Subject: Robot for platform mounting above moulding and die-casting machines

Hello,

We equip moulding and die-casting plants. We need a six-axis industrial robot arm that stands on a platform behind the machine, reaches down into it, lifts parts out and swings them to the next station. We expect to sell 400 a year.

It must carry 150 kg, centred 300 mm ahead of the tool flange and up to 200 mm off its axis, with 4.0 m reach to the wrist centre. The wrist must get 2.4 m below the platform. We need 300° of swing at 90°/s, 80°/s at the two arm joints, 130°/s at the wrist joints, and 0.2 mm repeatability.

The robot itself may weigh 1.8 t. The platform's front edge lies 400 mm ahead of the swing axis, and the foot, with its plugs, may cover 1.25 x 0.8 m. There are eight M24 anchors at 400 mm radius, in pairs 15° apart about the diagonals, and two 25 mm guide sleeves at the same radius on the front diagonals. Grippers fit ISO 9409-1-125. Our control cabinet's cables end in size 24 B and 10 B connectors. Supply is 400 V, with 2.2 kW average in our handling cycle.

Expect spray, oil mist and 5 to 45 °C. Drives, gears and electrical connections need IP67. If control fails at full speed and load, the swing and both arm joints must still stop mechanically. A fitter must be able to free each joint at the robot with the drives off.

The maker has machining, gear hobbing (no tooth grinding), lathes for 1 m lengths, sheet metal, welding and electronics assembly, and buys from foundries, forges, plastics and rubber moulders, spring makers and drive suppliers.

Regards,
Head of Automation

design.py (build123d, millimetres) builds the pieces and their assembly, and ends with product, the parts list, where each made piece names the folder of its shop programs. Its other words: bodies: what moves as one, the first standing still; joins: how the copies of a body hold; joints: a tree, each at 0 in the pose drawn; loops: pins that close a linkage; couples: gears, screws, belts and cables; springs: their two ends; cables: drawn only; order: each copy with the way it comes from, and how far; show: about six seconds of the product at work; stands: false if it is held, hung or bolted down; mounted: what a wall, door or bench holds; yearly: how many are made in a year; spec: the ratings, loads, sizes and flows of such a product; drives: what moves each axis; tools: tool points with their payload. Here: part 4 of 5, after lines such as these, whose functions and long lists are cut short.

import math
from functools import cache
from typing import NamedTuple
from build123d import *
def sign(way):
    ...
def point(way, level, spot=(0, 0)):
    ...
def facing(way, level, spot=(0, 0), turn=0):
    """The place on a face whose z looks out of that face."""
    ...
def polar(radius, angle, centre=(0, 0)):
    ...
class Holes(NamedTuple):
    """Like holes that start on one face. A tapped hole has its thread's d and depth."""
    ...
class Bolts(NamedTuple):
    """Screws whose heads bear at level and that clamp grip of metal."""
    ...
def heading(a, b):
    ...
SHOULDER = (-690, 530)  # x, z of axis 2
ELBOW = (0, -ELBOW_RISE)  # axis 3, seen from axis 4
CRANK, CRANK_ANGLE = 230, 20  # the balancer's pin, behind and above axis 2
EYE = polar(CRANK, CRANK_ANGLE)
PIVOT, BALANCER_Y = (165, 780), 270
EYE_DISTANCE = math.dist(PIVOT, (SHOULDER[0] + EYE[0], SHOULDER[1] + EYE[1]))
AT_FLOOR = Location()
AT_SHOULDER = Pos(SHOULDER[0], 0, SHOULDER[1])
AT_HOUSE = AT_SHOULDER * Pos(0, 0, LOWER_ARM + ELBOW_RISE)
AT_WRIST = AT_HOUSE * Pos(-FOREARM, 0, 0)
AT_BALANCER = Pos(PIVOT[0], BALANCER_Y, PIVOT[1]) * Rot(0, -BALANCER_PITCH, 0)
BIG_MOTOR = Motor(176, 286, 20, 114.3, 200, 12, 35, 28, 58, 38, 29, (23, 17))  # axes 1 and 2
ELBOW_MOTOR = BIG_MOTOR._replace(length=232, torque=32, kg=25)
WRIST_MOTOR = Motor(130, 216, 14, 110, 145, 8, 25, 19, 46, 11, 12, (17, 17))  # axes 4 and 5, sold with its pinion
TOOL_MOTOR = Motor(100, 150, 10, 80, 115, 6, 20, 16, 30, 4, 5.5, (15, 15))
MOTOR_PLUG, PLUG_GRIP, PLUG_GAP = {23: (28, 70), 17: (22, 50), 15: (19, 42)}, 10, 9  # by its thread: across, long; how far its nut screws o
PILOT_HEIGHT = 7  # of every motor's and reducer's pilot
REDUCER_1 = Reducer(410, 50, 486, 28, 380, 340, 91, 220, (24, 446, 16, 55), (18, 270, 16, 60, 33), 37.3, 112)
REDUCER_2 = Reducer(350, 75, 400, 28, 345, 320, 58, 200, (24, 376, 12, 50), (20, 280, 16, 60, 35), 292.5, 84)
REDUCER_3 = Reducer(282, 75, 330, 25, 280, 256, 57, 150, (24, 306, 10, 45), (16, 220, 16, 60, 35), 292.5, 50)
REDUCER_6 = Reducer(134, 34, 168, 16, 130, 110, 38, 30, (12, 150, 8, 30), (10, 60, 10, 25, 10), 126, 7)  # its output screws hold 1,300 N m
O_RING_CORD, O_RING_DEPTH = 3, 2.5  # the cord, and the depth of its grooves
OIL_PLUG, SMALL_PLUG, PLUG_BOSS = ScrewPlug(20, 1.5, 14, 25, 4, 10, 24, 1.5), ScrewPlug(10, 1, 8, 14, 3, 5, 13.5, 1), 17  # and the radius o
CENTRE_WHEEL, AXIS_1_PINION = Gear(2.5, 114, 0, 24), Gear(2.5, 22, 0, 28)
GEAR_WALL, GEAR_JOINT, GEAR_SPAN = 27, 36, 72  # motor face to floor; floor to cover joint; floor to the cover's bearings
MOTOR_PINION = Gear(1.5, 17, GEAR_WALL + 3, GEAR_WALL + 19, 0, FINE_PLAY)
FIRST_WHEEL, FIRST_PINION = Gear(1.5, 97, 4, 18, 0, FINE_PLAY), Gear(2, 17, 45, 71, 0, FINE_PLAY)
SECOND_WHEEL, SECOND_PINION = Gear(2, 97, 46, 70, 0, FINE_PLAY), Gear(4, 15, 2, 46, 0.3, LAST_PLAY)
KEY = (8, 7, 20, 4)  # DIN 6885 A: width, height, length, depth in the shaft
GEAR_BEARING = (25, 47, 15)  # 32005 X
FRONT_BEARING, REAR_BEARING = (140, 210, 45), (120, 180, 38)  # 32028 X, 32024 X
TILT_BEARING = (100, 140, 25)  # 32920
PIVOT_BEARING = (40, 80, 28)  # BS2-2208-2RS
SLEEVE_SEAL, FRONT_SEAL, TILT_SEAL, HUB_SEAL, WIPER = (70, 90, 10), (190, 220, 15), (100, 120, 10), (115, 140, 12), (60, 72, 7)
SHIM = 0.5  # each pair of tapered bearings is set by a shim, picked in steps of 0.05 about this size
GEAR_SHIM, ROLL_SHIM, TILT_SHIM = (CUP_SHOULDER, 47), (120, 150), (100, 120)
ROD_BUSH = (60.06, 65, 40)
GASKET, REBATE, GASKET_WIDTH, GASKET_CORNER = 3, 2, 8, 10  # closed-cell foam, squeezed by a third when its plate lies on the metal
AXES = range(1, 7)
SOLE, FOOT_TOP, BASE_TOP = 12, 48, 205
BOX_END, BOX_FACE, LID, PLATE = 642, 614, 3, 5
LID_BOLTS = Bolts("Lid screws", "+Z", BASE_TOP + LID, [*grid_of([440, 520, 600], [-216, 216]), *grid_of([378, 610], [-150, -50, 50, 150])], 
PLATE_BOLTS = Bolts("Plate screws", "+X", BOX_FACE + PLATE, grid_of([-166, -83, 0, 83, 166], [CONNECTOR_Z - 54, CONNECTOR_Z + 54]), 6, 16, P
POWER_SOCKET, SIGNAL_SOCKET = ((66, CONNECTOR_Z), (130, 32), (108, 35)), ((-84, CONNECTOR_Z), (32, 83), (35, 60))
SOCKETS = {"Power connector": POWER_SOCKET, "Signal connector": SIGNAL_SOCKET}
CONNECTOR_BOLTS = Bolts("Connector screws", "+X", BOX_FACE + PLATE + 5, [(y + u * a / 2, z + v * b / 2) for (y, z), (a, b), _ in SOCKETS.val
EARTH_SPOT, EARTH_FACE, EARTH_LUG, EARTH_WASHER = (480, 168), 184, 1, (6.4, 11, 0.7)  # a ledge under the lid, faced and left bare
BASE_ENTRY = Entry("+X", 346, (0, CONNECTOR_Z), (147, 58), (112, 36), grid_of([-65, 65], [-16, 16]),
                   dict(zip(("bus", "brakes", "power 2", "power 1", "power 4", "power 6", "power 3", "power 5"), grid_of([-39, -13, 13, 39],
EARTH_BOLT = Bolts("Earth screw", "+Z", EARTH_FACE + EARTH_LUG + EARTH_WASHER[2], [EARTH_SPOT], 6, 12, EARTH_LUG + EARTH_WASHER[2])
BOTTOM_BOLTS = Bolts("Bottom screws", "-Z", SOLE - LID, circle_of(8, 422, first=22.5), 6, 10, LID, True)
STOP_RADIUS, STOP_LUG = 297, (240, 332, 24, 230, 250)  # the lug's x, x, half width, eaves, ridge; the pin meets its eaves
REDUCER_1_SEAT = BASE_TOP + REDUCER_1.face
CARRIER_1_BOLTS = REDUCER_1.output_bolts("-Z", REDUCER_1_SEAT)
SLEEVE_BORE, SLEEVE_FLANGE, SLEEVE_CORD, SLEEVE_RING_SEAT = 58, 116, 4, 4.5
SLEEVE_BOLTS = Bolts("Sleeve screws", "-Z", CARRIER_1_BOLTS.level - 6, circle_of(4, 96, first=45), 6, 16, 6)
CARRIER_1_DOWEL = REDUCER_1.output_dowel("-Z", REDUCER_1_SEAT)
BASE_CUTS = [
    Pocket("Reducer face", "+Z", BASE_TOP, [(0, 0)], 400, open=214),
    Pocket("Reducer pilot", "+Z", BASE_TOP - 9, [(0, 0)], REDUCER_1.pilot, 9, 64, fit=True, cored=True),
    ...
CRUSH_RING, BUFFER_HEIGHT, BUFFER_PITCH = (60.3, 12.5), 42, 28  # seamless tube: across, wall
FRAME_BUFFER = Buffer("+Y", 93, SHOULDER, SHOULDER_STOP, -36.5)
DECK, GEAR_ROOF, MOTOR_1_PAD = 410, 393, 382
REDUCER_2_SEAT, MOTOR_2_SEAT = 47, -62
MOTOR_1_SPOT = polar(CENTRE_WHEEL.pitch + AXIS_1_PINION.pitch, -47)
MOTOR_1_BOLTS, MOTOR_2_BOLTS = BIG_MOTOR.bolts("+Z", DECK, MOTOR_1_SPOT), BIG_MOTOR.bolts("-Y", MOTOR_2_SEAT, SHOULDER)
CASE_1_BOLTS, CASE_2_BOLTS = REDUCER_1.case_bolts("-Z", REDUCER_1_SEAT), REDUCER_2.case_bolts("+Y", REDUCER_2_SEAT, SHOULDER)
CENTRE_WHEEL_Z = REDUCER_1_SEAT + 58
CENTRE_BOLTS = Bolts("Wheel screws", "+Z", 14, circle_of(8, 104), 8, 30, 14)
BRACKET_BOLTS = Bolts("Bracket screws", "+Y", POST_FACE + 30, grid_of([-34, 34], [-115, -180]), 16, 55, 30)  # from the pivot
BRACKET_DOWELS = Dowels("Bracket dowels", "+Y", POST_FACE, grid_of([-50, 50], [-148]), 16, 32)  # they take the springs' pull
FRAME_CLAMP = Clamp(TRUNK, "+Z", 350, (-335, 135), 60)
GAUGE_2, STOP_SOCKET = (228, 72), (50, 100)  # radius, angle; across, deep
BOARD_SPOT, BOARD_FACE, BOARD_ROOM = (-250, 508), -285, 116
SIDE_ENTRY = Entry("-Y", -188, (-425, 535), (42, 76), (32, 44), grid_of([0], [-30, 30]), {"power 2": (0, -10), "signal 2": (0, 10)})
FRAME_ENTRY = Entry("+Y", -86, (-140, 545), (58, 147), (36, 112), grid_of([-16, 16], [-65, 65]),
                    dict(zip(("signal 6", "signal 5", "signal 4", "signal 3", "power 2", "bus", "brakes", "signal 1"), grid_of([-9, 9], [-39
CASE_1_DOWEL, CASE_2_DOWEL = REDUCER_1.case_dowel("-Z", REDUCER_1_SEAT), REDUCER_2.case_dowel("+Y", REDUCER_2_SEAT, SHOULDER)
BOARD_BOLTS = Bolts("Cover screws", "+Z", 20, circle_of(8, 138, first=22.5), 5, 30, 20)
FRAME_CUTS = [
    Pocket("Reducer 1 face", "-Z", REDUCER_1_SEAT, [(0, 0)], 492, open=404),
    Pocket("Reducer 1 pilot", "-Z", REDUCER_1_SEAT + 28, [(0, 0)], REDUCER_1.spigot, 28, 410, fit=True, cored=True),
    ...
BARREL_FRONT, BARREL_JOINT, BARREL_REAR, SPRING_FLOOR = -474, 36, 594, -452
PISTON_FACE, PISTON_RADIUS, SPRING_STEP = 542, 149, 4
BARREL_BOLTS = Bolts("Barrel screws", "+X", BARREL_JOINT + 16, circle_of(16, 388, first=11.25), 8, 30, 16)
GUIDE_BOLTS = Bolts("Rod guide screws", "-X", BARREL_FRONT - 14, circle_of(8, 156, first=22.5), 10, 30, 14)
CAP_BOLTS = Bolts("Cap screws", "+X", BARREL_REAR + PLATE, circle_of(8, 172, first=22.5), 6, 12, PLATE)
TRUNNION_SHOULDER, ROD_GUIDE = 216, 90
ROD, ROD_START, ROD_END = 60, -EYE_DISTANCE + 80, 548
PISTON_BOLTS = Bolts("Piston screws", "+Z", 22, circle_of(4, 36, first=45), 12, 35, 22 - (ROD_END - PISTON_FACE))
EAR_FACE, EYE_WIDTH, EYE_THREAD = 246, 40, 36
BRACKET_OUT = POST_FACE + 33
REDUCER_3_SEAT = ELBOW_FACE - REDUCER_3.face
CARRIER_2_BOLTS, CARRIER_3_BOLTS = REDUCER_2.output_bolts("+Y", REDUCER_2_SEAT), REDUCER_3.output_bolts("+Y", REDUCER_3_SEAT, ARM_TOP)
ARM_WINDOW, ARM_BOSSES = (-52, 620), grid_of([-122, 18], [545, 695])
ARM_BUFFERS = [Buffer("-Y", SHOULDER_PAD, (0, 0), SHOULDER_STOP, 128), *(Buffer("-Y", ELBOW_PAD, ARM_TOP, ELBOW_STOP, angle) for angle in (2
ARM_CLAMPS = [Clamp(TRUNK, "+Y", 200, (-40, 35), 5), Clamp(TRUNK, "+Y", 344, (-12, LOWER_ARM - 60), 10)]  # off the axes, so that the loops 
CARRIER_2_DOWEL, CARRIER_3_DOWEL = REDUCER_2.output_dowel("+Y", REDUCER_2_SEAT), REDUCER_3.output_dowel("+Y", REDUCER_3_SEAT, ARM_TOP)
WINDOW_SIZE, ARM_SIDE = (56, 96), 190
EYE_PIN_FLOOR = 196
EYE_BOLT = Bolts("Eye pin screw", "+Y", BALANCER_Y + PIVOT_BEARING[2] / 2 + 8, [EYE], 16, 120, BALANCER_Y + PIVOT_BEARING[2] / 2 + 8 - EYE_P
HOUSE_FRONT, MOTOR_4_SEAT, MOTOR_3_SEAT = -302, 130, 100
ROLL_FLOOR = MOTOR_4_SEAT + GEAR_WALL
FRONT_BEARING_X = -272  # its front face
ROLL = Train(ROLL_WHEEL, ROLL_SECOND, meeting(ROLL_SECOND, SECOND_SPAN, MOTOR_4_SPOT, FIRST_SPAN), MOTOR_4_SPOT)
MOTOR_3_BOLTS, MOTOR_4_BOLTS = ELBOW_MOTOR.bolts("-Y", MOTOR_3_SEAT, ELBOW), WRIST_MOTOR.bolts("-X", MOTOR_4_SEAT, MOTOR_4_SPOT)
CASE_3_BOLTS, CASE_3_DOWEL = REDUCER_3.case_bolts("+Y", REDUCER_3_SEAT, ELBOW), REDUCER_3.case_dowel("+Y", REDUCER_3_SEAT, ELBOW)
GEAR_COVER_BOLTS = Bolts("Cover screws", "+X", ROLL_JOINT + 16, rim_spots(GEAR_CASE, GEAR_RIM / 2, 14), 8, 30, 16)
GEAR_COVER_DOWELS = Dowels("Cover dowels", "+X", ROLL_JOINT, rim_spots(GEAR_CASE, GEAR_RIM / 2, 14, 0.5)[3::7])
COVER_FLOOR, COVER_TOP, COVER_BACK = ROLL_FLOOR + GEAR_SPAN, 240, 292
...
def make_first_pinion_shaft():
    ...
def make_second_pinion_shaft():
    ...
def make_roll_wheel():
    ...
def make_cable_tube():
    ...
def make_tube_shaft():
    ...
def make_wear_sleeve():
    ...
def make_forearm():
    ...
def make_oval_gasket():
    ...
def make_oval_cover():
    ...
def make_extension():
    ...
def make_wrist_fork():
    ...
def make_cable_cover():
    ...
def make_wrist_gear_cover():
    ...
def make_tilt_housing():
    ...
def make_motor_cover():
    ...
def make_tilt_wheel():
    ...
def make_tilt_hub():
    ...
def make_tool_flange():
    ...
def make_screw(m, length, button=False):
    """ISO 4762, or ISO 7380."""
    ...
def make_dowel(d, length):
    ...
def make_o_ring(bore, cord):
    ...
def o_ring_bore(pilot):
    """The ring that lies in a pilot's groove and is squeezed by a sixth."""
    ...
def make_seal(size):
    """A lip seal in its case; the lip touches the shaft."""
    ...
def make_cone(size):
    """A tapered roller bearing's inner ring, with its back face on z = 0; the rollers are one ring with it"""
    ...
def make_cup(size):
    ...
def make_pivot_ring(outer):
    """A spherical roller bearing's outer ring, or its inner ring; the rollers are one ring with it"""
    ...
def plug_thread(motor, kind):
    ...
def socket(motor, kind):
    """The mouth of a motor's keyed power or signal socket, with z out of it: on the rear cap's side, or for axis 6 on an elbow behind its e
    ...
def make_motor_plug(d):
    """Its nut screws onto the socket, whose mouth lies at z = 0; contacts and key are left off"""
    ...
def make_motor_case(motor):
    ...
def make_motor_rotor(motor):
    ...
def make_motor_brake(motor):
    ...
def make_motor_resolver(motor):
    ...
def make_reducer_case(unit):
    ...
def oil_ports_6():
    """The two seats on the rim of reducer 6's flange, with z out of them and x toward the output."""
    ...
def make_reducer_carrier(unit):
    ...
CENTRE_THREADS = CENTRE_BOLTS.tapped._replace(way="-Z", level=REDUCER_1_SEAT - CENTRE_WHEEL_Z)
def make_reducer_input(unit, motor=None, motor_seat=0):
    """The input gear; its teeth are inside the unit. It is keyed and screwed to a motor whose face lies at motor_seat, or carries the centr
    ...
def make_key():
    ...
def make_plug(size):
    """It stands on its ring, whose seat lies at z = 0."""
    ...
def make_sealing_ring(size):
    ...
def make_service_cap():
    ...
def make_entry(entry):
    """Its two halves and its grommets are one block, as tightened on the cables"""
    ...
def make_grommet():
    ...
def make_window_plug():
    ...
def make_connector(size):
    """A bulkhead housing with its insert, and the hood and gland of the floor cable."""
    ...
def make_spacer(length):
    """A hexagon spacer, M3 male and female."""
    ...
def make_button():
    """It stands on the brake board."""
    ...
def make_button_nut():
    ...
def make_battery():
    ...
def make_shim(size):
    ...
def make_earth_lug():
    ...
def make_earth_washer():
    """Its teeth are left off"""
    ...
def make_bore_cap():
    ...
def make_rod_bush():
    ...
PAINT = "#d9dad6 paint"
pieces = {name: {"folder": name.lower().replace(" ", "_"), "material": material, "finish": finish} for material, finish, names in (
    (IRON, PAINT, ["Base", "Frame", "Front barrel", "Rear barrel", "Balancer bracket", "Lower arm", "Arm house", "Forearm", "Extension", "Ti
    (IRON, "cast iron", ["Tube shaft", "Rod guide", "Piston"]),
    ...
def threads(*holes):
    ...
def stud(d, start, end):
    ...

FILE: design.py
def fine(male, d, pitch, start, end, place=Location()):
    """A fine thread along the z of a place."""
    return [{"male": male, "d": d, "pitch": pitch, "from": tuple((place * Pos(0, 0, start)).position), "to": tuple((place * Pos(0, 0, end)).position)}]


def buy(name, what, grams, finish="steel", **more):
    pieces[name] = {"bought": what, "grams": round(grams, 1) if grams < 1 else round(grams), "finish": finish, **more}


pieces["Stop pin"]["threads"], pieces["Rod eye"]["threads"] = stud(24, PIN_STUD, -STOP_SOCKET[1] - 5), stud(EYE_THREAD, 128, 86)
pieces["Frame"]["threads"] = threads(*(c for c in FRAME_CUTS if c.name == "Stop pin"))
pieces["Rod"]["threads"] = threads(ROD_HOLES[1])
MOTORS = {"Main motor": BIG_MOTOR, "Elbow motor": ELBOW_MOTOR, "Wrist motor": WRIST_MOTOR, "Tool motor": TOOL_MOTOR}
for name, motor in MOTORS.items():
    what = f"AC servo motor {motor.square} square, 400 V, {motor.torque} N m at stall, 4500 rpm at most, IP67, with 24 V spring brake of {round(1.3 * motor.torque)} N m, resolver, PTC, and keyed sockets for power and signal"
    inside = {"case": [thread for kind in ("power", "signal") for thread in fine(True, plug_thread(motor, kind), 1, 0, -PLUG_GRIP - 2, socket(motor, kind))],
              "rotor": threads(motor.end_screw.tapped) if motor is not WRIST_MOTOR else []}
    for part, share, finish in (("case", 0.66, PAINT), ("rotor", 0.22, "steel"), ("brake", 0.1, "blackened steel"), ("resolver", 0.02, "copper")):
        buy(f"{name} {part}", what, 1000 * motor.kg * share, finish, threads=inside.get(part, []))
for kind, d, poles in (("Power", 23, "3 poles 630 V 30 A and earth"), ("Power", 17, "3 poles 630 V 20 A and earth"), ("Power", 15, "3 poles 630 V 14 A and earth"), ("Signal", 17, "12 poles"), ("Signal", 15, "12 poles")):
    buy(f"{kind} plug M{d}", f"round motor {kind.lower()} plug M{d}, keyed, screened, IP67, {poles}", MOTOR_PLUG[d][0] ** 2 * MOTOR_PLUG[d][1] / 450, "black plastic", threads=fine(False, d, 1, -PLUG_GRIP, 0))
REDUCERS = {"Reducer 1": REDUCER_1, "Reducer 2": REDUCER_2, "Reducer 3": REDUCER_3, "Reducer 6": REDUCER_6}
for name, unit in REDUCERS.items():
    what = f"{'hollow ' * (unit is REDUCER_1)}cycloidal reducer {unit.flange} across, {unit.ratio}:1, with angular-contact main bearings and cassette seal{', and ports to fill and drain it' * (unit is REDUCER_6)}"
    ports = [thread for port in oil_ports_6() for thread in fine(False, SMALL_PLUG.d, SMALL_PLUG.pitch, 0, -SMALL_PLUG.thread - 2, port)]
    buy(f"{name} case", what, 370 * unit.kg, PAINT, threads=threads(TOOL_MOTOR.bolts("-Z", -unit.spigot_length).tapped) + ports if unit is REDUCER_6 else [])
    buy(f"{name} carrier", what, 618 * unit.kg, PAINT, threads=threads(unit.output_bolts("+Z", 0).tapped))
    buy(f"{name} input", what, 12 * unit.kg, threads=threads(CENTRE_THREADS) if unit is REDUCER_1 else [])
BEARINGS = {"Gear bearing": (GEAR_BEARING, "32005 X", 110), "Front bearing": (FRONT_BEARING, "32028 X", 5250), "Rear bearing": (REAR_BEARING, "32024 X", 3300), "Tilt bearing": (TILT_BEARING, "32920", 1150)}
for name, (size, number, grams) in BEARINGS.items():
    for part, share in (("cone", 0.65), ("cup", 0.35)):
        buy(f"{name} {part}", "tapered roller bearing {} {} x {} x {}".format(number, *size), grams * share)
for part in ("inner", "outer"):
    buy(f"Pivot bearing {part}", "sealed spherical roller bearing BS2-2208-2RS {} x {} x {}".format(*PIVOT_BEARING), 290)
SEALS = {"Sleeve seal": SLEEVE_SEAL, "Front seal": FRONT_SEAL, "Tilt seal": TILT_SEAL, "Hub seal": HUB_SEAL}
for name, size in SEALS.items():
    buy(name, "radial shaft seal DIN 3760 {} x {} x {}".format(*size), size[1] * size[2] / 12, PAINT if size is FRONT_SEAL else "black rubber", material="rubber NBR")
for name, size in (("Gear shim", GEAR_SHIM), ("Roll shim", ROLL_SHIM), ("Tilt shim", TILT_SHIM)):
    buy(name, "steel shim ring {} x {} x {}".format(*size, SHIM), 0.003 * (size[1] ** 2 - size[0] ** 2))
buy("Rod wiper", "metal-cased rod wiper {} x {} x {}".format(*WIPER), 25, "black rubber", material="rubber NBR")
buy("Earth lug", "ring terminal DIN 46234, M6, 6 mm2", 3, "copper")
buy("Rod bush", "wrapped plain bearing bush, bronze and PTFE, 60 x 65 x 40", 150, "bronze")
buy("Bore cap", "sealing end cap 85 x 9", 70, PAINT)
buy("Key", "parallel key DIN 6885 A {} x {} x {}".format(*KEY), 8)
SCREW_PLUGS = {"Oil plug": OIL_PLUG, "Small oil plug": SMALL_PLUG}
for name, size in SCREW_PLUGS.items():
    buy(name, f"screw plug DIN 908 M{size.d} x {size.pitch}", size.d**2 / 10, "blackened steel", threads=fine(True, size.d, size.pitch, size.ring_thickness, size.ring_thickness - size.thread))
    buy(f"Sealing ring {size.d}", f"copper sealing ring DIN 7603 A {size.d} x {size.ring} x {size.ring_thickness}", 0.007 * (size.ring**2 - size.d**2) * size.ring_thickness, "copper")
buy("Earth washer", "serrated lock washer DIN 6798 A {} x {} x {}".format(*EARTH_WASHER), 0.35, "zinc steel")
buy("Service cap", "blanking plug M20 x 1.5 with seal, IP68", 6, "black plastic", material="PA6", threads=stud(20, 0, -9))
ENTRIES = {"Base cable entry": BASE_ENTRY, "Frame cable entry": FRAME_ENTRY, "Motor cable entry": SIDE_ENTRY, "Tube cable entry": TUBE_ENTRY}
for name, entry in ENTRIES.items():
    buy(name, f"split cable gland frame {max(entry.size)} x {min(entry.size)} with gasket and {len(entry.lay)} slit grommets, strain relief, IP67", entry.size[0] * entry.size[1] / 55, "black plastic", material="PA6")
buy("Hub grommet", f"slit sealing grommet {HUB_BORE} for two cables, strain relief", 18, "black rubber", material="rubber NBR")
buy("Window plug", "oval blanking grommet {} x {}".format(*WINDOW_SIZE), 35, "black rubber", material="rubber EPDM")
buy("Power connector", "heavy-duty modular connector size 24 B with flange gasket, keyed, IP67, 18 poles 690 V 40 A, 12 poles 10 A and earth", 800, "zinc steel")
buy("Signal connector", "heavy-duty connector size 10 B with flange gasket, keyed, IP67, 10 poles 16 A and earth", 450, "zinc steel")
buy("Brake button", "sealed panel push button switch 12 mm, IP67, 24 V 3 A, with solder pins", 5, "black plastic", threads=fine(True, *BUTTON_THREAD, 0, SPACERS[0] + 3))
buy("Button nut", "panel nut M{} x {}, {} across flats".format(*BUTTON_THREAD, BUTTON_NUT[0]), 1, "brass", threads=fine(False, *BUTTON_THREAD, 0, BUTTON_NUT[1]))
buy("Battery", "lithium battery 3.6 V 17 Ah in its holder, with protection and plug", 140, "blue plastic")
for length in set(SPACERS):
    buy(f"Spacer {length}", f"hexagon spacer M3 x {length}, male and female", length / 5, "brass", threads=stud(3, 0, -5) + threads(Holes("", "+Z", length, [(0, 0)], 3, 6, "tap")))

# ---------------------------------------------------------------- where each copy stands, and in which order it is fitted
# Socket screws are class 12.9, tightened by torque, in light alloy to that of class 8.8; they, the stop pin and the rod eye get thread locker
# The gear, cable and motor covers, the forearm's flanges, the joint faces of the roll and tilt wheels and of the hub, and their screws get anaerobic flange sealant, so that no oil or water passes them
SCREW_FINISH = {(10, 25): "blackened steel"} | dict.fromkeys([(10, 30), (10, 45), (12, 35), (12, 45), (12, 50), (12, 55), (16, 55), (16, 60)], PAINT)  # these are painted with the robot
places, bodies, joins = {}, {"base": []}, []


def put(piece, body, *where):
    """Stands copies of a piece on a body, and gives their names."""
    row = places.setdefault(piece, [])
    names = [f"{piece}-{len(row) + k + 1}" for k in range(len(where))]
    row.extend(where)
    bodies.setdefault(body, []).extend(names)
    return names


def out_of(place):
    """The direction of a place's z."""
    return tuple(round(v, 6) for v in Plane(place).z_dir)


def spot_of(place, *xyz):
    return tuple(round(v, 3) for v in (place * Pos(*xyz)).position)


def step(copies, way=None, travel=0):
    """Copies that come in along the z of the place way."""
    return {"put": copies, "from": out_of(way), "travel": travel} if way is not None else {"put": copies}


def group(name, way, travel, *steps):
    return [{"group": name, "steps": list(steps)}, step(["@" + name], way, travel)]


def pressed(copies, into):
    joins.extend([copy, into, "press"] for copy in copies)
    return copies


def screws(bolts, link, body, depth=0):
    """The step that drives a set of screws, which lie depth down in their piece."""
    name = f"{'Button screw' if bolts.button else 'Screw'} M{bolts.m}x{bolts.length}"
    pieces[name] = {"bought": f"{'ISO7380' if bolts.button else 'ISO4762'} M{bolts.m}x{bolts.length}", "finish": SCREW_FINISH.get((bolts.m, bolts.length), "zinc steel")}
    where = [link * facing(bolts.way, bolts.level, spot) for spot in bolts.spots]
    return step(put(name, body, *where), where[0], bolts.length + depth + 5)


def collar_screws(bolts, link):
    """Each is brought in beside the tube, and then driven."""
    driven = screws(bolts, link, "forearm")
    origin = link.position
    return [{"put": [copy], "path": [tuple(Vector(driven["from"]) * driven["travel"]), tuple((link * Pos(*spot)).position - origin)]} for copy, spot in zip(driven["put"], bolts.spots)]


def dowels(pins, link, body, into):
    name = f"Dowel {pins.d}x{pins.length}"
    pieces[name] = {"bought": f"ISO2338 {pins.d}x{pins.length}"}
    where = [link * facing(pins.way, pins.level, spot) * Pos(0, 0, -pins.length / 2) for spot in pins.spots]
    return step(pressed(put(name, body, *where), into), where[0], pins.length + 4)


def plug_places(cuts, name, link):
    return [link * facing(c.way, c.level, spot) for c in cuts if c.name.startswith(name) for spot in c.spots]


def plugs(where, body, piece="Oil plug"):
    """Screw plugs, each on its sealing ring."""
    return [step(put(name, body, place), place, 20) for place in where for name in (f"Sealing ring {SCREW_PLUGS[piece].d}", piece)]


def buffer_unit(buffer, link, body):
    place = link * buffer.place
    return [*(step(put(name, body, place), place, 55) for name in ("Crush ring", "Buffer")), step(put("Buffer plate", body, place * Pos(0, 0, BUFFER_HEIGHT)), place, 20), screws(buffer.bolts, link, body, 10)]


def o_ring(bore, body, *where, cord=O_RING_CORD):
    name = f"O-ring {bore:g}x{cord}"
    pieces[name] = {"bought": f"ORING {bore:g}x{cord}"}
    return put(name, body, *where)


def motor_unit(name, place, body, rotor, spin=0, reducer=None):
    """A motor with the O-ring of its pilot and its reducer's input gear; place is its face, with z along its shaft."""
    motor = MOTORS[name]
    fixed = [copy for part in ("case", "brake", "resolver") for copy in put(f"{name} {part}", body, place)]
    steps = [step(fixed + put(f"{name} rotor", rotor, place * Rot(0, 0, spin))), step(o_ring(o_ring_bore(motor.pilot), body, place * Pos(0, 0, PILOT_HEIGHT / 2)), place, 70)]
    return steps + ([step(put(f"{reducer} input", rotor, *places[f"{reducer} case"]), place, 60), screws(motor.end_screw, place, rotor, 55)] if reducer else [])


def reducer_unit(name, place, body, output, centre=None):
    """A reducer with the O-ring of its spigot; place is its case's seat, with z toward the output. The hollow one comes with its centre gear."""
    parts = put(f"{name} case", body, place) + put(f"{name} carrier", output, place) + (put(f"{name} input", centre, place) if centre else [])
    return [step(parts), step(o_ring(o_ring_bore(REDUCERS[name].spigot), body, place * Pos(0, 0, -14)), place * FLIP, 90)]


def cup(name, place, body, housing):
    """A tapered roller bearing's outer ring; place is its cone's back face, with z into the housing."""
    return step(pressed(put(f"{name} cup", body, place), housing), place * FLIP, BEARINGS[name][0][2] + 45)


def cone(name, place, body, shaft):
    """Its inner ring, which is warmed to 100 C and slipped onto its journal, so that no force passes the rollers."""
    return step(pressed(put(f"{name} cone", body, place), shaft), place, BEARINGS[name][0][2] + 35)


def bearing(name, place, fixed, turning, housing, shaft):
    """Both rings, for the tube shaft; a sleeve backs each cone while it is pressed."""
    outer = cup(name, place, fixed, housing)
    return outer | {"put": outer["put"] + cone(name, place, turning, shaft)["put"]}


def seal(name, place, body, housing, travel=20):
    """place is the seal's outer face, with z into its seat. Its oversize is left off"""
    return step(pressed(put(name, body, place), housing), place * FLIP, travel)


def meshed(gear, centre, turn, other, other_centre):
    """The turn at which other meshes with gear."""
    line = heading(centre, other_centre)
    return line + 180 - (0.5 - (line - turn) * gear.teeth / 360) * 360 / other.teeth


def gear_train(axis, floor, body, train, case, cover):
    """The two pinion shafts of axis 4 or 5 with their wheels and bearings, and the motor; floor is the gear case's floor on the output's axis."""
    n = axis - 3
    second_turn = meshed(train.wheel, (0, 0), 0, SECOND_PINION, train.second)
    first_turn = meshed(SECOND_WHEEL, train.second, second_turn, FIRST_PINION, train.first)
    seated, shafts, topped, capped = [], [], [], []
    for stage, spot, turn, (radius, z), side in (("First", train.first, first_turn, FIRST_KEY, FLIP), ("Second", train.second, second_turn, SECOND_KEY, Location())):
        at, own, shaft = floor * Pos(*spot) * Rot(0, 0, turn), f"{stage.lower()} shaft {axis}", f"{stage} pinion shaft-{n}"
        top = at * Pos(0, 0, GEAR_SPAN)
        seated.append(cup("Gear bearing", at * FLIP, body, case))
        shafts += group(own, at, 130, step(put(f"{stage} pinion shaft", own, at)), step(put("Key", own, at * Pos(radius, 0, z)), at * Rot(0, 90, 0), 20),
                        step(pressed(put(f"{stage} wheel", own, at), shaft), at * side, 50), cone("Gear bearing", at * FLIP, own, shaft))
        topped.append(cone("Gear bearing", top, own, shaft))
        capped += [step(put("Gear shim", body, top * Pos(0, 0, GEAR_BEARING[2])), top * FLIP, 60), cup("Gear bearing", top, body, cover)]
    seat, turn = floor * Pos(*train.motor, -GEAR_WALL), (-90, 180)[n - 1]
    drive = motor_unit("Wrist motor", seat * Rot(0, 0, turn), body, f"rotor {axis}", meshed(FIRST_WHEEL, train.first, first_turn, MOTOR_PINION, train.motor) - turn)
    return seated, shafts + topped, capped, group(f"motor {axis}", seat * FLIP, 290, *drive)


def clamp(where, link, body, travel=60):
    place = link * Location(Plane(point(where.way, where.level, where.spot), point(where.way, 0, polar(1, where.across)), point(where.way, sign(where.way))))
    return [step(put(where.saddle.piece, body, place), place, travel), screws(where.bolts, link, body, travel / 2)]


def cable_entry(name, body, link=AT_FLOOR):
    entry = ENTRIES[name]
    return [step(put(name, body, link * Pos(point(entry.way, entry.level, entry.spot))), facing(entry.way, 0), 30), screws(entry.bolts, link, body)]


def motor_socket(kind, axis):
    """The body, the place and the thread of a motor's socket."""
    body, motor, n = MOTOR_OF[axis]
    return body, places[f"{motor} case"][n - 1] * socket(MOTORS[motor], kind), plug_thread(MOTORS[motor], kind)


def motor_plug(kind, axis):
    """It comes in from behind its motor, and is screwed onto its socket."""
    body, mouth, d = motor_socket(kind, axis)
    _, motor, n = MOTOR_OF[axis]
    behind = Vector(out_of(places[f"{motor} case"][n - 1] * FLIP))
    away = [behind * 30, Vector(0, 0, math.copysign(200, (mouth.position - AT_WRIST.position).Z))] if axis == 6 else [behind * 100]
    return {"put": put(f"{kind.capitalize()} plug M{d}", body, mouth), "path": [tuple(move) for move in (Vector(out_of(mouth)) * (PLUG_GRIP + 1), *away)]}


MOTOR_OF = {1: ("frame", "Main motor", 2), 2: ("frame", "Main motor", 1), 3: ("arm house", "Elbow motor", 1), 4: ("arm house", "Wrist motor", 1), 5: ("forearm", "Wrist motor", 2), 6: ("tilt", "Tool motor", 1)}
FLIP = Rot(180, 0, 0)
UP, DOWN, LEFT, RIGHT, REAR, FRONT = (facing(way, 0) for way in ("+Z", "-Z", "-Y", "+Y", "+X", "-X"))
AT_MOTOR_1 = facing("-Z", DECK, MOTOR_1_SPOT, 180)
PINION_1_TURN = -meshed(CENTRE_WHEEL, (0, 0), 0, AXIS_1_PINION, MOTOR_1_SPOT) - 180
AT_BOARDS = facing("-Y", BOARD_FACE, BOARD_SPOT)
BOARD_LEVELS = [BOARD_COVER_FLOOR - sum(SPACERS[:k + 1]) - k * BOARD_THICKNESS for k in range(3)]  # where each spacer ends

AT_TUBE = AT_HOUSE * facing("-X", TUBE_START)
AT_EXTENSION = AT_TUBE * Pos(0, 0, FOREARM_LENGTH)
AT_ROLL, AT_TILT, AT_TILT_HUB = AT_HOUSE * facing("+X", ROLL_FLOOR), AT_WRIST * facing("+Y", TILT_FLOOR), AT_WRIST * facing("-Y", -TILT_FLOOR)
AT_REDUCER_6 = AT_WRIST * facing("-X", REDUCER_6_SEAT)
AT_TOOL = AT_REDUCER_6 * Pos(0, 0, REDUCER_6.face)
ALONG_BARREL, AGAINST_BARREL = AT_BALANCER * REAR, AT_BALANCER * FRONT


def on_barrel(x):
    return AT_BALANCER * facing("+X", x)


def spacers(k):
    where = [AT_BOARDS * facing("-Z", BOARD_LEVELS[k] + SPACERS[k], spot) for spot in BOARD_POSTS]
    return step(put(f"Spacer {SPACERS[k]}", "frame", *where), where[0], 30)


def foot_and_frame():
    seat = facing("-Z", REDUCER_1_SEAT)
    return [
        step(put("Base", "base", AT_FLOOR)), dowels(CARRIER_1_DOWEL, AT_FLOOR, "base", "Base-1"),
        *group("frame", UP, 60,
               step(put("Frame", "frame", AT_FLOOR)), dowels(CASE_1_DOWEL, AT_FLOOR, "frame", "Frame-1"),
               *group("reducer 1", DOWN, 120, *reducer_unit("Reducer 1", seat, "frame", "base", "centre gear"),
                      step(o_ring(o_ring_bore(REDUCER_1.pilot), "base", Pos(0, 0, BASE_TOP - PILOT_HEIGHT / 2)), DOWN, 20),
                      step(put("Centre wheel", "centre gear", Pos(0, 0, CENTRE_WHEEL_Z)), UP, 30), screws(CENTRE_BOLTS, Pos(0, 0, CENTRE_WHEEL_Z), "centre gear", 10)),
               screws(CASE_1_BOLTS, AT_FLOOR, "frame", 50), step(put("Stop pin", "frame", seat * Pos(-STOP_RADIUS, 0, 0)), DOWN, 5 - PIN_STUD)),
        screws(CARRIER_1_BOLTS, AT_FLOOR, "base", 170),
        step(o_ring(SLEEVE_SEAL[0], "base", Pos(0, 0, SLEEVE_BOLTS.joint + SLEEVE_RING_SEAT / 2), cord=SLEEVE_CORD), DOWN, 190), step(put("Cable sleeve", "base", AT_FLOOR), DOWN, 460), screws(SLEEVE_BOLTS, AT_FLOOR, "base", 170),
        seal("Sleeve seal", facing("-Z", DECK), "frame", "Frame-1", 40),
        step(put("Bottom plate", "base", Pos(0, 0, BOTTOM_BOLTS.level)), DOWN, 20), screws(BOTTOM_BOLTS, AT_FLOOR, "base", 10),
        *plugs(plug_places(BASE_CUTS, "Drain", AT_FLOOR), "base"), *plugs(plug_places(FRAME_CUTS, "Plugs", AT_FLOOR), "frame"),
    ]


def shoulder():
    return [
        dowels(CASE_2_DOWEL, AT_FLOOR, "frame", "Frame-1"),
        *group("reducer 2", RIGHT, 190, *reducer_unit("Reducer 2", facing("+Y", REDUCER_2_SEAT, SHOULDER), "frame", "lower arm")),
        screws(CASE_2_BOLTS, AT_FLOOR, "frame", 40), *buffer_unit(FRAME_BUFFER, AT_FLOOR, "frame"),
        *group("lower arm", RIGHT, 60, step(put("Lower arm", "lower arm", AT_SHOULDER)), *(dowels(pin, AT_SHOULDER, "lower arm", "Lower arm-1") for pin in (CARRIER_2_DOWEL, CARRIER_3_DOWEL)),
               *(s for buffer in ARM_BUFFERS for s in buffer_unit(buffer, AT_SHOULDER, "lower arm"))),
        screws(CARRIER_2_BOLTS, AT_SHOULDER, "lower arm", 240),
        *group("motor 2", LEFT, 170, *motor_unit("Main motor", facing("+Y", MOTOR_2_SEAT, SHOULDER), "frame", "rotor 2", reducer="Reducer 2")), screws(MOTOR_2_BOLTS, AT_FLOOR, "frame", 260),
    ]


def balancer():
    """A guarded press pushes the piston onto the rod against the free springs; the order moves them at their fitted length"""
    guide, eye = AT_BALANCER * facing("+X", BARREL_FRONT), AT_BALANCER * facing("+Y", -PIVOT_BEARING[2] / 2, (-EYE_DISTANCE, 0))
    steps = group("balancer", ALONG_BARREL, 900,
                  step(put("Front barrel", "barrel", AT_BALANCER)),
                  *group("rod guide", AGAINST_BARREL, 220, step(put("Rod guide", "barrel", guide)),
                         step(pressed(put("Rod bush", "barrel", guide * Pos(0, 0, -19)), "Rod guide-1"), AGAINST_BARREL, 60),
                         step(pressed(put("Rod bush", "barrel", guide * Pos(0, 0, ROD_GUIDE_LENGTH - ROD_BUSH[2])), "Rod guide-1"), ALONG_BARREL, 60),
                         seal("Rod wiper", guide * Pos(0, 0, -26), "barrel", "Rod guide-1")),
                  screws(GUIDE_BOLTS, AT_BALANCER, "barrel"),
                  step(put("Rod", "rod", on_barrel(ROD_START)), ALONG_BARREL, 640),
                  *group("rod eye", AGAINST_BARREL, 70, step(put("Rod eye", "rod", AT_BALANCER * facing("+X", -EYE_DISTANCE, turn=-90))),
                         step(pressed(put("Pivot bearing outer", "rod", eye), "Rod eye-1") + put("Pivot bearing inner", "lower arm", eye), RIGHT, 45),
                         step(put("Eye spacer", "lower arm", AT_SHOULDER * facing("+Y", EAR_FACE, EYE)), LEFT, 30)),
                  step(put("Outer spring", "barrel", on_barrel(SPRING_FLOOR)) + put("Inner spring", "barrel", on_barrel(SPRING_FLOOR + SPRING_STEP)), ALONG_BARREL, 1020),
                  step(put("Piston", "rod", on_barrel(PISTON_FACE)), ALONG_BARREL, 40), screws(PISTON_BOLTS, on_barrel(PISTON_FACE), "rod"),
                  step(put("Rear barrel", "barrel", AT_BALANCER), ALONG_BARREL, 580), screws(BARREL_BOLTS, AT_BALANCER, "barrel"),
                  step(put("Barrel cap", "barrel", on_barrel(BARREL_REAR)), ALONG_BARREL, 20), screws(CAP_BOLTS, AT_BALANCER, "barrel"))
    for n, turn in ((1, 0), (2, 180)):
        side = Pos(PIVOT[0], BALANCER_Y, PIVOT[1]) * Rot(0, 0, turn)
        seat = side * facing("+Y", TRUNNION_SHOULDER)
        steps += [dowels(BRACKET_DOWELS, side, "frame", "Frame-1"),
                  *group(f"bracket {n}", seat, 60, step(put("Balancer bracket", "frame", side)),
                         step(pressed(put("Pivot bearing outer", "frame", seat), f"Balancer bracket-{n}") + put("Pivot bearing inner", "barrel", seat), seat * FLIP, 35),
                         step(pressed(put("Bore cap", "frame", side * facing("+Y", BRACKET_OUT - 8)), f"Balancer bracket-{n}"), seat, 20)),
                  screws(BRACKET_BOLTS, side, "frame")]
    return steps + [
        step(put("Eye pin", "lower arm", AT_SHOULDER * facing("+Y", EYE_PIN_FLOOR, EYE)), RIGHT, 200), screws(EYE_BOLT, AT_SHOULDER, "lower arm", 60),
        *group("motor 1", UP, 320, *motor_unit("Main motor", AT_MOTOR_1, "frame", "rotor 1", PINION_1_TURN),
               step(pressed(put("Axis 1 pinion", "rotor 1", AT_MOTOR_1 * Rot(0, 0, PINION_1_TURN) * Pos(0, 0, BIG_MOTOR.reach - AXIS_1_PINION.z1)), "Main motor rotor-2"), DOWN, 40)),
        screws(MOTOR_1_BOLTS, AT_FLOOR, "frame", 260),
    ]


def upper_arm():
    seated, shafts, capped, motor = gear_train(4, AT_ROLL, "arm house", ROLL, "Arm house-1", "Gear cover-1")
    return [
        *group("upper arm", LEFT, 90,
               step(put("Arm house", "arm house", AT_HOUSE)),
               bearing("Front bearing", AT_HOUSE * facing("+X", FRONT_BEARING_X), "arm house", "forearm", "Arm house-1", "Tube shaft-1"),
               seal("Front seal", AT_HOUSE * facing("+X", HOUSE_FRONT + 1), "arm house", "Arm house-1"),
               *group("forearm", FRONT, 490, step(put("Tube shaft", "forearm", AT_TUBE)), dowels(SHAFT_DOWEL, AT_TUBE, "forearm", "Tube shaft-1"),
                      step(put("Forearm", "forearm", AT_TUBE), FRONT, 30), screws(SHAFT_BOLTS, AT_TUBE, "forearm", FOREARM_LENGTH),
                      step(pressed(put("Wear sleeve", "forearm", AT_TUBE), "Tube shaft-1"), REAR, SHAFT_LENGTH + 10)),
               bearing("Rear bearing", AT_ROLL * FLIP, "arm house", "forearm", "Arm house-1", "Tube shaft-1"),
               *seated, step(put("Roll shim", "forearm", AT_ROLL), REAR, 50), dowels(ROLL_DOWEL, AT_ROLL, "forearm", "Tube shaft-1"),
               step(put("Roll wheel", "forearm", AT_ROLL), REAR, 60), step(put("Cable tube", "forearm", AT_ROLL), REAR, 60), screws(ROLL_BOLTS, AT_ROLL, "forearm", 20),
               *shafts, dowels(GEAR_COVER_DOWELS, AT_HOUSE, "arm house", "Arm house-1"),
               *group("gear cover", REAR, 130, step(put("Gear cover", "arm house", AT_HOUSE)), *capped),
               screws(GEAR_COVER_BOLTS, AT_HOUSE, "arm house", 30), seal("Sleeve seal", AT_HOUSE * facing("-X", COVER_BACK), "arm house", "Gear cover-1", 30),
               dowels(CASE_3_DOWEL, AT_HOUSE, "arm house", "Arm house-1"),
               *group("reducer 3", RIGHT, 130, *reducer_unit("Reducer 3", AT_HOUSE * facing("+Y", REDUCER_3_SEAT, ELBOW), "arm house", "lower arm")),
               screws(CASE_3_BOLTS, AT_HOUSE, "arm house", 30),
               *plugs(plug_places(HOUSE_CUTS + GEAR_COVER_CUTS, "Plugs", AT_HOUSE), "arm house")),
        screws(CARRIER_3_BOLTS, AT_SHOULDER, "lower arm", 110),
        *group("motor 3", LEFT, 440, *motor_unit("Elbow motor", AT_HOUSE * facing("+Y", MOTOR_3_SEAT, ELBOW, 180), "arm house", "rotor 3", 180, "Reducer 3")), screws(MOTOR_3_BOLTS, AT_HOUSE, "arm house", 220),
        *motor, screws(MOTOR_4_BOLTS, AT_HOUSE, "arm house", 200),
        dowels(COLLAR_DOWEL, AT_EXTENSION, "forearm", "Forearm-1"), step(put("Extension", "forearm", AT_EXTENSION), FRONT, 30), *collar_screws(COLLAR_BOLTS, AT_EXTENSION),
    ]


def wrist():
    seated, shafts, capped, motor = gear_train(5, AT_TILT, "forearm", TILT, "Wrist fork-1", "Wrist gear cover-1")
    hubs = (("Tilt wheel", AT_TILT, WHEEL_BOLTS, WHEEL_DOWELS, []), ("Tilt hub", AT_TILT_HUB, HUB_BOLTS, HUB_DOWEL, ["Tilt shim"]))
    at_end = AT_EXTENSION * Pos(0, 0, EXTENSION_LENGTH)
    return [
        dowels(COLLAR_DOWEL, at_end, "forearm", "Extension-1"),
        *group("wrist", FRONT, 30,
               step(put("Wrist fork", "forearm", AT_WRIST)),
               *(s for _, at, *_ in hubs for s in (seal("Tilt seal", at * Pos(0, 0, FORK_GAP - TILT_FLOOR), "forearm", "Wrist fork-1"), cup("Tilt bearing", at * FLIP, "forearm", "Wrist fork-1"))),
               *seated,
               *group("tilt", FRONT, 260, step(put("Tilt housing", "tilt", AT_WRIST)), dowels(CASE_6_DOWEL, AT_WRIST, "tilt", "Tilt housing-1"),
                      *group("drive 6", FRONT, 220, *reducer_unit("Reducer 6", AT_REDUCER_6, "tilt", "flange"),
                             *group("motor 6", REAR, 45, *motor_unit("Tool motor", AT_WRIST * facing("-X", MOTOR_6_SEAT, turn=180), "tilt", "rotor 6", 180, "Reducer 6")), screws(MOTOR_6_BOLTS, AT_WRIST, "tilt", 140)),
                      screws(CASE_6_BOLTS, AT_WRIST, "tilt", 20)),
               *(s for name, at, bolts, pins, shims in hubs for s in (
                   *group(name.lower(), at, 100, step(put(name, "tilt", at)), *(step(put(shim, "tilt", at), at * FLIP, 60) for shim in shims), cone("Tilt bearing", at * FLIP, "tilt", name + "-1"),
                          dowels(pins._replace(way="-Z"), at, "tilt", name + "-1")), screws(bolts, at, "tilt", 40))),
               seal("Hub seal", AT_TILT_HUB * Pos(0, 0, HUB_SEAL[2] + 1) * FLIP, "forearm", "Wrist fork-1"),
               *shafts, dowels(WRIST_COVER_DOWELS, AT_WRIST, "forearm", "Wrist fork-1"),
               *group("wrist gear cover", RIGHT, 70, step(put("Wrist gear cover", "forearm", AT_WRIST)), *capped), screws(WRIST_COVER_BOLTS, AT_WRIST, "forearm", 20),
               *plugs(plug_places(WRIST_COVER_CUTS, "Plugs", AT_WRIST), "forearm"), *plugs([AT_REDUCER_6 * port for port in oil_ports_6()], "tilt", "Small oil plug"),
               *motor, screws(MOTOR_5_BOLTS, AT_WRIST, "forearm", 230),
               *group("tool flange", FRONT, 20, step(put("Tool flange", "flange", AT_TOOL)), dowels(CARRIER_6_DOWEL, AT_WRIST, "flange", "Tool flange-1")), screws(CARRIER_6_BOLTS, AT_WRIST, "flange", 15)),
        *collar_screws(EXTENSION_BOLTS, at_end),
    ]


def harness():
    """The harness is drawn in last, with its plugs on; then come its entries, connectors, saddles and covers. Axis 5 is turned upward to plug in motor 6."""
    window = AT_TUBE * Location(Plane((-OVAL_FACE, 0, OVAL_MIDDLE), (0, -1, 0), (-1, 0, 0)))
    boards = [AT_BOARDS * Pos(0, 0, BOARD_LEVELS[0] - BOARD_THICKNESS), *(AT_BOARDS * facing("-Z", z) for z in BOARD_LEVELS[1:])]
    buttons = put("Brake button", "frame", *(AT_BOARDS * Pos(*spot, BOARD_LEVELS[0]) for spot in BUTTONS))
    button_rings = o_ring(BUTTON_O_RING[0], "frame", *(AT_BOARDS * Pos(*spot, WELL_FLOOR + BUTTON_GROOVE[1] / 2) for spot in BUTTONS), cord=BUTTON_O_RING[1])
    nuts = put("Button nut", "frame", *(AT_BOARDS * facing("-Z", BOARD_COVER_FLOOR, spot) for spot in BUTTONS))
    joins.extend([button, "Brake board-1", "solder"] for button in buttons)
    return [
        *(motor_plug(kind, axis) for axis in AXES for kind in ("power", "signal")),
        *cable_entry("Base cable entry", "base"), *cable_entry("Frame cable entry", "frame"), *cable_entry("Motor cable entry", "frame"), *cable_entry("Tube cable entry", "arm house", AT_HOUSE),
        step(put("Plate gasket", "base", facing("+X", BOX_FACE - REBATE)), REAR, 40),
        *group("connector plate", REAR, 40, step(put("Connector plate", "base", facing("+X", BOX_FACE))),
               *(step(put(name, "base", facing("+X", BOX_FACE + PLATE, spot)), REAR, 40) for name, (spot, *_) in SOCKETS.items()), screws(CONNECTOR_BOLTS, AT_FLOOR, "base")),
        screws(PLATE_BOLTS, AT_FLOOR, "base", 20),
        step(put("Earth lug", "base", Pos(*EARTH_SPOT, EARTH_FACE)), UP, 40), step(put("Earth washer", "base", Pos(*EARTH_SPOT, EARTH_FACE + EARTH_LUG)), UP, 40), screws(EARTH_BOLT, AT_FLOOR, "base", 30),
        step(put("Lid gasket", "base", Pos(0, 0, BASE_TOP - REBATE)), UP, 20), step(put("Box lid", "base", Pos(0, 0, BASE_TOP)), UP, 20), screws(LID_BOLTS, AT_FLOOR, "base"),
        *clamp(FRAME_CLAMP, AT_FLOOR, "frame"), *(s for c in ARM_CLAMPS for s in clamp(c, AT_SHOULDER, "lower arm")), *(s for c in HOUSE_CLAMPS for s in clamp(c, AT_HOUSE, "arm house")),
        step(pressed(put("Window plug", "lower arm", AT_SHOULDER * facing("-Y", ARM_SIDE, ARM_WINDOW)), "Lower arm-1"), LEFT, 30),
        *clamp(FOREARM_CLAMP, AT_TUBE, "forearm", 200), step(put("Oval gasket", "forearm", window * Pos(0, WINDOW_SPOT[1] - OVAL_MIDDLE, -REBATE)), window, 20),
        step(put("Oval cover", "forearm", window), window, 20), screws(OVAL_BOLTS, window, "forearm"),
        step(pressed(put("Hub grommet", "tilt", AT_WRIST), "Tilt hub-1"), LEFT, 60),
        {"put": put("Motor cover", "tilt", AT_WRIST), "path": [(32, 0, 0), (0, 0, 220)]},
        *({"put": [copy], "path": [(25, 0, 0), (0, 0, math.copysign(150, z))]} for copy, (_, z) in zip(screws(MOTOR_COVER_BOLTS, AT_WRIST, "tilt")["put"], MOTOR_COVER_BOLTS.spots)),
        *clamp(FORK_CLAMP, AT_WRIST, "forearm"), step(put("Cable cover", "forearm", AT_WRIST), LEFT, 30), screws(CABLE_COVER_BOLTS, AT_WRIST, "forearm", 30),
        *group("boards", LEFT, 110, step(put("Board cover", "frame", AT_BOARDS)), step(o_ring(BOARD_O_RING, "frame", AT_BOARDS * Pos(0, 0, O_RING_DEPTH / 2)), RIGHT, 10),
               step(button_rings, LEFT, 15), step(buttons, LEFT, 30), step(nuts, RIGHT, 30), spacers(0), step(put("Brake board", "frame", boards[0]), RIGHT, 40), spacers(1),
               step(put("Measurement board", "frame", boards[1]), RIGHT, 20), spacers(2), step(put("Battery", "frame", boards[2]), RIGHT, 20),
               screws(Bolts("Battery screws", "-Z", BOARD_LEVELS[2] - 2, BOARD_POSTS, 3, 6, 2), AT_BOARDS, "frame"), step(put("Service cap", "frame", *plug_places(BOARD_COVER_CUTS, "Plugs", AT_BOARDS)), LEFT, 20)),
        screws(BOARD_BOLTS, AT_BOARDS, "frame", 10),
    ]


order = foot_and_frame() + shoulder() + balancer() + upper_arm() + wrist() + harness()


def copies(piece, shape):
    return [place * shape for place in places[piece]]


if __name__ == "__main__":
    assembly = Compound(children=[
        *copies("Base", make_base()),  # Base
        *copies("Frame", make_frame()),  # Frame
        *copies("Centre wheel", make_centre_wheel()),  # Centre wheel
        *copies("Stop pin", make_stop_pin()),  # Stop pin
        *copies("Cable sleeve", make_cable_sleeve()),  # Cable sleeve
        *copies("Bottom plate", make_bottom_plate()),  # Bottom plate
        *copies("Lower arm", make_lower_arm()),  # Lower arm
        *copies("Crush ring", make_crush_ring()),  # Crush ring
        *copies("Buffer", make_buffer()),  # Buffer
        *copies("Buffer plate", make_buffer_plate()),  # Buffer plate
        *copies("Front barrel", make_front_barrel()),  # Front barrel
        *copies("Rod guide", make_rod_guide()),  # Rod guide
        *copies("Rod", make_rod()),  # Rod
        *copies("Rod eye", make_rod_eye()),  # Rod eye
        *copies("Eye spacer", make_eye_spacer()),  # Eye spacer
        *copies("Outer spring", make_outer_spring()),  # Outer spring
        *copies("Inner spring", make_inner_spring()),  # Inner spring
        *copies("Piston", make_piston()),  # Piston
        *copies("Rear barrel", make_rear_barrel()),  # Rear barrel
        *copies("Barrel cap", make_barrel_cap()),  # Barrel cap
        *copies("Balancer bracket", make_balancer_bracket()),  # Balancer bracket
        *copies("Eye pin", make_eye_pin()),  # Eye pin
        *copies("Axis 1 pinion", make_axis_1_pinion()),  # Axis 1 pinion
        *copies("First pinion shaft", make_first_pinion_shaft()),  # First pinion shaft
        *copies("First wheel", make_first_wheel()),  # First wheel
        *copies("Second pinion shaft", make_second_pinion_shaft()),  # Second pinion shaft
        *copies("Second wheel", make_second_wheel()),  # Second wheel
        *copies("Arm house", make_arm_house()),  # Arm house
        *copies("Tube shaft", make_tube_shaft()),  # Tube shaft
        *copies("Forearm", make_forearm()),  # Forearm
        *copies("Wear sleeve", make_wear_sleeve()),  # Wear sleeve
        *copies("Roll wheel", make_roll_wheel()),  # Roll wheel
        *copies("Cable tube", make_cable_tube()),  # Cable tube
        *copies("Gear cover", make_gear_cover()),  # Gear cover
        *copies("Extension", make_extension()),  # Extension
        *copies("Wrist fork", make_wrist_fork()),  # Wrist fork
        *copies("Tilt housing", make_tilt_housing()),  # Tilt housing
        *copies("Tilt wheel", make_tilt_wheel()),  # Tilt wheel
        *copies("Tilt hub", make_tilt_hub()),  # Tilt hub
        *copies("Wrist gear cover", make_wrist_gear_cover()),  # Wrist gear cover
        *copies("Tool flange", make_tool_flange()),  # Tool flange
        *copies("Connector plate", make_connector_plate()),  # Connector plate
        *copies("Harness clamp", make_harness_clamp()),  # Harness clamp
        *copies("Wrist harness clamp", make_wrist_harness_clamp()),  # Wrist harness clamp
        *copies("Box lid", make_box_lid()),  # Box lid
        *copies("Lid gasket", make_lid_gasket()),  # Lid gasket
        *copies("Plate gasket", make_plate_gasket()),  # Plate gasket
        *copies("Oval gasket", make_oval_gasket()),  # Oval gasket
        *copies("Oval cover", make_oval_cover()),  # Oval cover
        *copies("Cable cover", make_cable_cover()),  # Cable cover
        *copies("Motor cover", make_motor_cover()),  # Motor cover
        *copies("Board cover", make_board_cover()),  # Board cover
        *copies("Brake board", make_brake_board()),  # Brake board
        *copies("Measurement board", make_measurement_board()),  # Measurement board
        *copies("Reducer 1 case", make_reducer_case(REDUCER_1)),  # Reducer 1 case
        *copies("Reducer 1 carrier", make_reducer_carrier(REDUCER_1)),  # Reducer 1 carrier
        *copies("Reducer 1 input", make_reducer_input(REDUCER_1)),  # Reducer 1 input
        *copies("Sleeve seal", make_seal(SLEEVE_SEAL)),  # Sleeve seal
        *copies("Oil plug", make_plug(OIL_PLUG)),  # Oil plug
        *copies("Small oil plug", make_plug(SMALL_PLUG)),  # Small oil plug
        *copies("Sealing ring 20", make_sealing_ring(OIL_PLUG)),  # Sealing ring 20
        *copies("Sealing ring 10", make_sealing_ring(SMALL_PLUG)),  # Sealing ring 10
        *copies("Base cable entry", make_entry(BASE_ENTRY)),  # Base cable entry
        *copies("Frame cable entry", make_entry(FRAME_ENTRY)),  # Frame cable entry
        *copies("Motor cable entry", make_entry(SIDE_ENTRY)),  # Motor cable entry
        *copies("Tube cable entry", make_entry(TUBE_ENTRY)),  # Tube cable entry
        *copies("Power plug M23", make_motor_plug(23)),  # Power plug M23
        *copies("Power plug M17", make_motor_plug(17)),  # Power plug M17
        *copies("Power plug M15", make_motor_plug(15)),  # Power plug M15
        *copies("Signal plug M17", make_motor_plug(17)),  # Signal plug M17
        *copies("Signal plug M15", make_motor_plug(15)),  # Signal plug M15
        *copies("Hub grommet", make_grommet()),  # Hub grommet
        *copies("Window plug", make_window_plug()),  # Window plug
        *copies("Reducer 2 case", make_reducer_case(REDUCER_2)),  # Reducer 2 case
        *copies("Reducer 2 carrier", make_reducer_carrier(REDUCER_2)),  # Reducer 2 carrier
        *copies("Main motor case", make_motor_case(BIG_MOTOR)),  # Main motor case
        *copies("Main motor brake", make_motor_brake(BIG_MOTOR)),  # Main motor brake
        *copies("Main motor resolver", make_motor_resolver(BIG_MOTOR)),  # Main motor resolver
        *copies("Main motor rotor", make_motor_rotor(BIG_MOTOR)),  # Main motor rotor
        *copies("Reducer 2 input", make_reducer_input(REDUCER_2, BIG_MOTOR, MOTOR_2_SEAT - REDUCER_2_SEAT)),  # Reducer 2 input
        *copies("Rod bush", make_rod_bush()),  # Rod bush
        *copies("Rod wiper", make_seal(WIPER)),  # Rod wiper
        *copies("Pivot bearing outer", make_pivot_ring(True)),  # Pivot bearing outer
        *copies("Pivot bearing inner", make_pivot_ring(False)),  # Pivot bearing inner
        *copies("Bore cap", make_bore_cap()),  # Bore cap
        *copies("Gear bearing cup", make_cup(GEAR_BEARING)),  # Gear bearing cup
        *copies("Gear bearing cone", make_cone(GEAR_BEARING)),  # Gear bearing cone
        *copies("Key", make_key()),  # Key

        *copies("Gear shim", make_shim(GEAR_SHIM)),  # Gear shim
        *copies("Wrist motor case", make_motor_case(WRIST_MOTOR)),  # Wrist motor case
        *copies("Wrist motor brake", make_motor_brake(WRIST_MOTOR)),  # Wrist motor brake
        *copies("Wrist motor resolver", make_motor_resolver(WRIST_MOTOR)),  # Wrist motor resolver
        *copies("Wrist motor rotor", make_motor_rotor(WRIST_MOTOR)),  # Wrist motor rotor
        *copies("Front bearing cup", make_cup(FRONT_BEARING)),  # Front bearing cup
        *copies("Front bearing cone", make_cone(FRONT_BEARING)),  # Front bearing cone
        *copies("Front seal", make_seal(FRONT_SEAL)),  # Front seal
        *copies("Rear bearing cup", make_cup(REAR_BEARING)),  # Rear bearing cup
        *copies("Rear bearing cone", make_cone(REAR_BEARING)),  # Rear bearing cone
        *copies("Roll shim", make_shim(ROLL_SHIM)),  # Roll shim
        *copies("Reducer 3 case", make_reducer_case(REDUCER_3)),  # Reducer 3 case
        *copies("Reducer 3 carrier", make_reducer_carrier(REDUCER_3)),  # Reducer 3 carrier
        *copies("Elbow motor case", make_motor_case(ELBOW_MOTOR)),  # Elbow motor case
        *copies("Elbow motor brake", make_motor_brake(ELBOW_MOTOR)),  # Elbow motor brake
        *copies("Elbow motor resolver", make_motor_resolver(ELBOW_MOTOR)),  # Elbow motor resolver
        *copies("Elbow motor rotor", make_motor_rotor(ELBOW_MOTOR)),  # Elbow motor rotor
        *copies("Reducer 3 input", make_reducer_input(REDUCER_3, ELBOW_MOTOR, MOTOR_3_SEAT - REDUCER_3_SEAT)),  # Reducer 3 input
        *copies("Tilt seal", make_seal(TILT_SEAL)),  # Tilt seal
        *copies("Tilt bearing cup", make_cup(TILT_BEARING)),  # Tilt bearing cup
        *copies("Tilt bearing cone", make_cone(TILT_BEARING)),  # Tilt bearing cone
        *copies("Reducer 6 case", make_reducer_case(REDUCER_6)),  # Reducer 6 case
        *copies("Reducer 6 carrier", make_reducer_carrier(REDUCER_6)),  # Reducer 6 carrier
        *copies("Tool motor case", make_motor_case(TOOL_MOTOR)),  # Tool motor case
        *copies("Tool motor brake", make_motor_brake(TOOL_MOTOR)),  # Tool motor brake
        *copies("Tool motor resolver", make_motor_resolver(TOOL_MOTOR)),  # Tool motor resolver
        *copies("Tool motor rotor", make_motor_rotor(TOOL_MOTOR)),  # Tool motor rotor
        *copies("Reducer 6 input", make_reducer_input(REDUCER_6, TOOL_MOTOR, -REDUCER_6.spigot_length)),  # Reducer 6 input
        *copies("Tilt shim", make_shim(TILT_SHIM)),  # Tilt shim
        *copies("Hub seal", make_seal(HUB_SEAL)),  # Hub seal
        *copies("Brake button", make_button()),  # Brake button
        *copies("Button nut", make_button_nut()),  # Button nut
        *copies("Power connector", make_connector(POWER_SOCKET)),  # Power connector
        *copies("Signal connector", make_connector(SIGNAL_SOCKET)),  # Signal connector
        *copies("Earth lug", make_earth_lug()),  # Earth lug
        *copies("Earth washer", make_earth_washer()),  # Earth washer
        *copies("Spacer 8", make_spacer(8)),  # Spacer 8
        *copies("Spacer 20", make_spacer(20)),  # Spacer 20
        *copies("Battery", make_battery()),  # Battery
        *copies("Service cap", make_service_cap()),  # Service cap
        *copies("Button screw M5x16", make_screw(5, 16, True)),  # Button screw M5x16
        *copies("Button screw M6x10", make_screw(6, 10, True)),  # Button screw M6x10
        *copies("Button screw M6x12", make_screw(6, 12, True)),  # Button screw M6x12
        *copies("Dowel 8x16", make_dowel(8, 16)),  # Dowel 8x16
        *copies("Dowel 10x20", make_dowel(10, 20)),  # Dowel 10x20
        *copies("Dowel 16x32", make_dowel(16, 32)),  # Dowel 16x32
        *copies("O-ring 12x1.5", make_o_ring(12, 1.5)),  # O-ring 12x1.5
        *copies("O-ring 70x4", make_o_ring(70, 4)),  # O-ring 70x4
        *copies("O-ring 75x3", make_o_ring(75, 3)),  # O-ring 75x3
        *copies("O-ring 105x3", make_o_ring(105, 3)),  # O-ring 105x3
        *copies("O-ring 109.5x3", make_o_ring(109.5, 3)),  # O-ring 109.5x3
        *copies("O-ring 121x3", make_o_ring(121, 3)),  # O-ring 121x3
        *copies("O-ring 129x3", make_o_ring(129, 3)),  # O-ring 129x3
        *copies("O-ring 215x3", make_o_ring(215, 3)),  # O-ring 215x3
        *copies("O-ring 277x3", make_o_ring(277, 3)),  # O-ring 277x3
        *copies("O-ring 345x3", make_o_ring(345, 3)),  # O-ring 345x3
        *copies("O-ring 405x3", make_o_ring(405, 3)),  # O-ring 405x3
        *copies("Screw M3x6", make_screw(3, 6)),  # Screw M3x6
        *copies("Screw M4x10", make_screw(4, 10)),  # Screw M4x10
        *copies("Screw M5x10", make_screw(5, 10)),  # Screw M5x10
        *copies("Screw M5x20", make_screw(5, 20)),  # Screw M5x20
        *copies("Screw M5x30", make_screw(5, 30)),  # Screw M5x30
        *copies("Screw M6x12", make_screw(6, 12)),  # Screw M6x12
        *copies("Screw M6x16", make_screw(6, 16)),  # Screw M6x16
        *copies("Screw M6x20", make_screw(6, 20)),  # Screw M6x20
        *copies("Screw M6x25", make_screw(6, 25)),  # Screw M6x25
        *copies("Screw M6x55", make_screw(6, 55)),  # Screw M6x55
        *copies("Screw M8x25", make_screw(8, 25)),  # Screw M8x25
        *copies("Screw M8x30", make_screw(8, 30)),  # Screw M8x30
        *copies("Screw M10x25", make_screw(10, 25)),  # Screw M10x25
        *copies("Screw M10x30", make_screw(10, 30)),  # Screw M10x30
        *copies("Screw M10x45", make_screw(10, 45)),  # Screw M10x45
        *copies("Screw M10x70", make_screw(10, 70)),  # Screw M10x70
        *copies("Screw M12x35", make_screw(12, 35)),  # Screw M12x35
        *copies("Screw M12x40", make_screw(12, 40)),  # Screw M12x40
        *copies("Screw M12x45", make_screw(12, 45)),  # Screw M12x45
        *copies("Screw M12x50", make_screw(12, 50)),  # Screw M12x50
        *copies("Screw M12x55", make_screw(12, 55)),  # Screw M12x55
        *copies("Screw M12x70", make_screw(12, 70)),  # Screw M12x70
        *copies("Screw M16x55", make_screw(16, 55)),  # Screw M16x55
        *copies("Screw M16x60", make_screw(16, 60)),  # Screw M16x60
        *copies("Screw M16x120", make_screw(16, 120)),  # Screw M16x120
    ])


# ---------------------------------------------------------------- motion
def hinge(name, on, moves, place, span=None):
    """A hinge about the z of a place."""
    return {"name": name, "type": "hinge", "on": on, "moves": moves, "at": spot_of(place, 0, 0, 0), "axis": out_of(place), **({"range": span} if span else {})}


def rod_travel(lean):
    """How far the rod runs into the barrel when the lower arm leans forward."""
    return EYE_DISTANCE - math.dist(PIVOT, polar(CRANK, CRANK_ANGLE + lean, SHOULDER))


def train_joints(axis, on, floor, train):
    return [hinge(f"{name} {axis}", on, f"{name} {axis}", floor * Pos(*spot)) for name, spot in (("second shaft", train.second), ("first shaft", train.first), ("rotor", train.motor))]


def mesh(follows, drive, gear, driver, *between):
    return {"follows": follows, "drive": drive, "ratio": -driver.teeth / gear.teeth, "between": between}


def train_couples(axis, wheel, wheel_copy):
    n = axis - 3
    return [mesh(f"second shaft {axis}", f"axis {axis}", SECOND_PINION, wheel, f"Second pinion shaft-{n}", wheel_copy),
            mesh(f"first shaft {axis}", f"second shaft {axis}", FIRST_PINION, SECOND_WHEEL, f"First pinion shaft-{n}", f"Second wheel-{n}"),
            mesh(f"rotor {axis}", f"first shaft {axis}", MOTOR_PINION, FIRST_WHEEL, f"Wrist motor rotor-{n}", f"First wheel-{n}")]


def reduced(follows, axis):
    return {"follows": follows, "drive": f"axis {axis}", "ratio": REDUCERS[f"Reducer {axis}"].ratio, "between": [f"Reducer {axis} input-1", f"Reducer {axis} carrier-1"], "unit": True}


def drive(axis, motor, n, ratio, speed):
    rated = round(MOTORS[motor].torque * ratio * EFFICIENCY, -1)
    return {"joint": f"axis {axis}", "by": [f"{motor} case-{n}", f"{motor} rotor-{n}"], "rated": rated, "peak": OVERLOAD * rated, "speed": speed, "brake": True}


def spring(copy, step_up):
    return {"copy": copy, "from": ["barrel", spot_of(AT_BALANCER, SPRING_FLOOR + step_up, 0, 0)], "to": ["rod", spot_of(AT_BALANCER, PISTON_FACE - step_up, 0, 0)]}


EFFICIENCY, OVERLOAD, PAYLOAD, PAYLOAD_REACH = 0.8, 2.5, 150, 300
LEAN = (-40, 160)
STROKE = [math.floor(rod_travel(LEAN[1])) - 1, math.ceil(max(map(rod_travel, range(*LEAN)))) + 1]
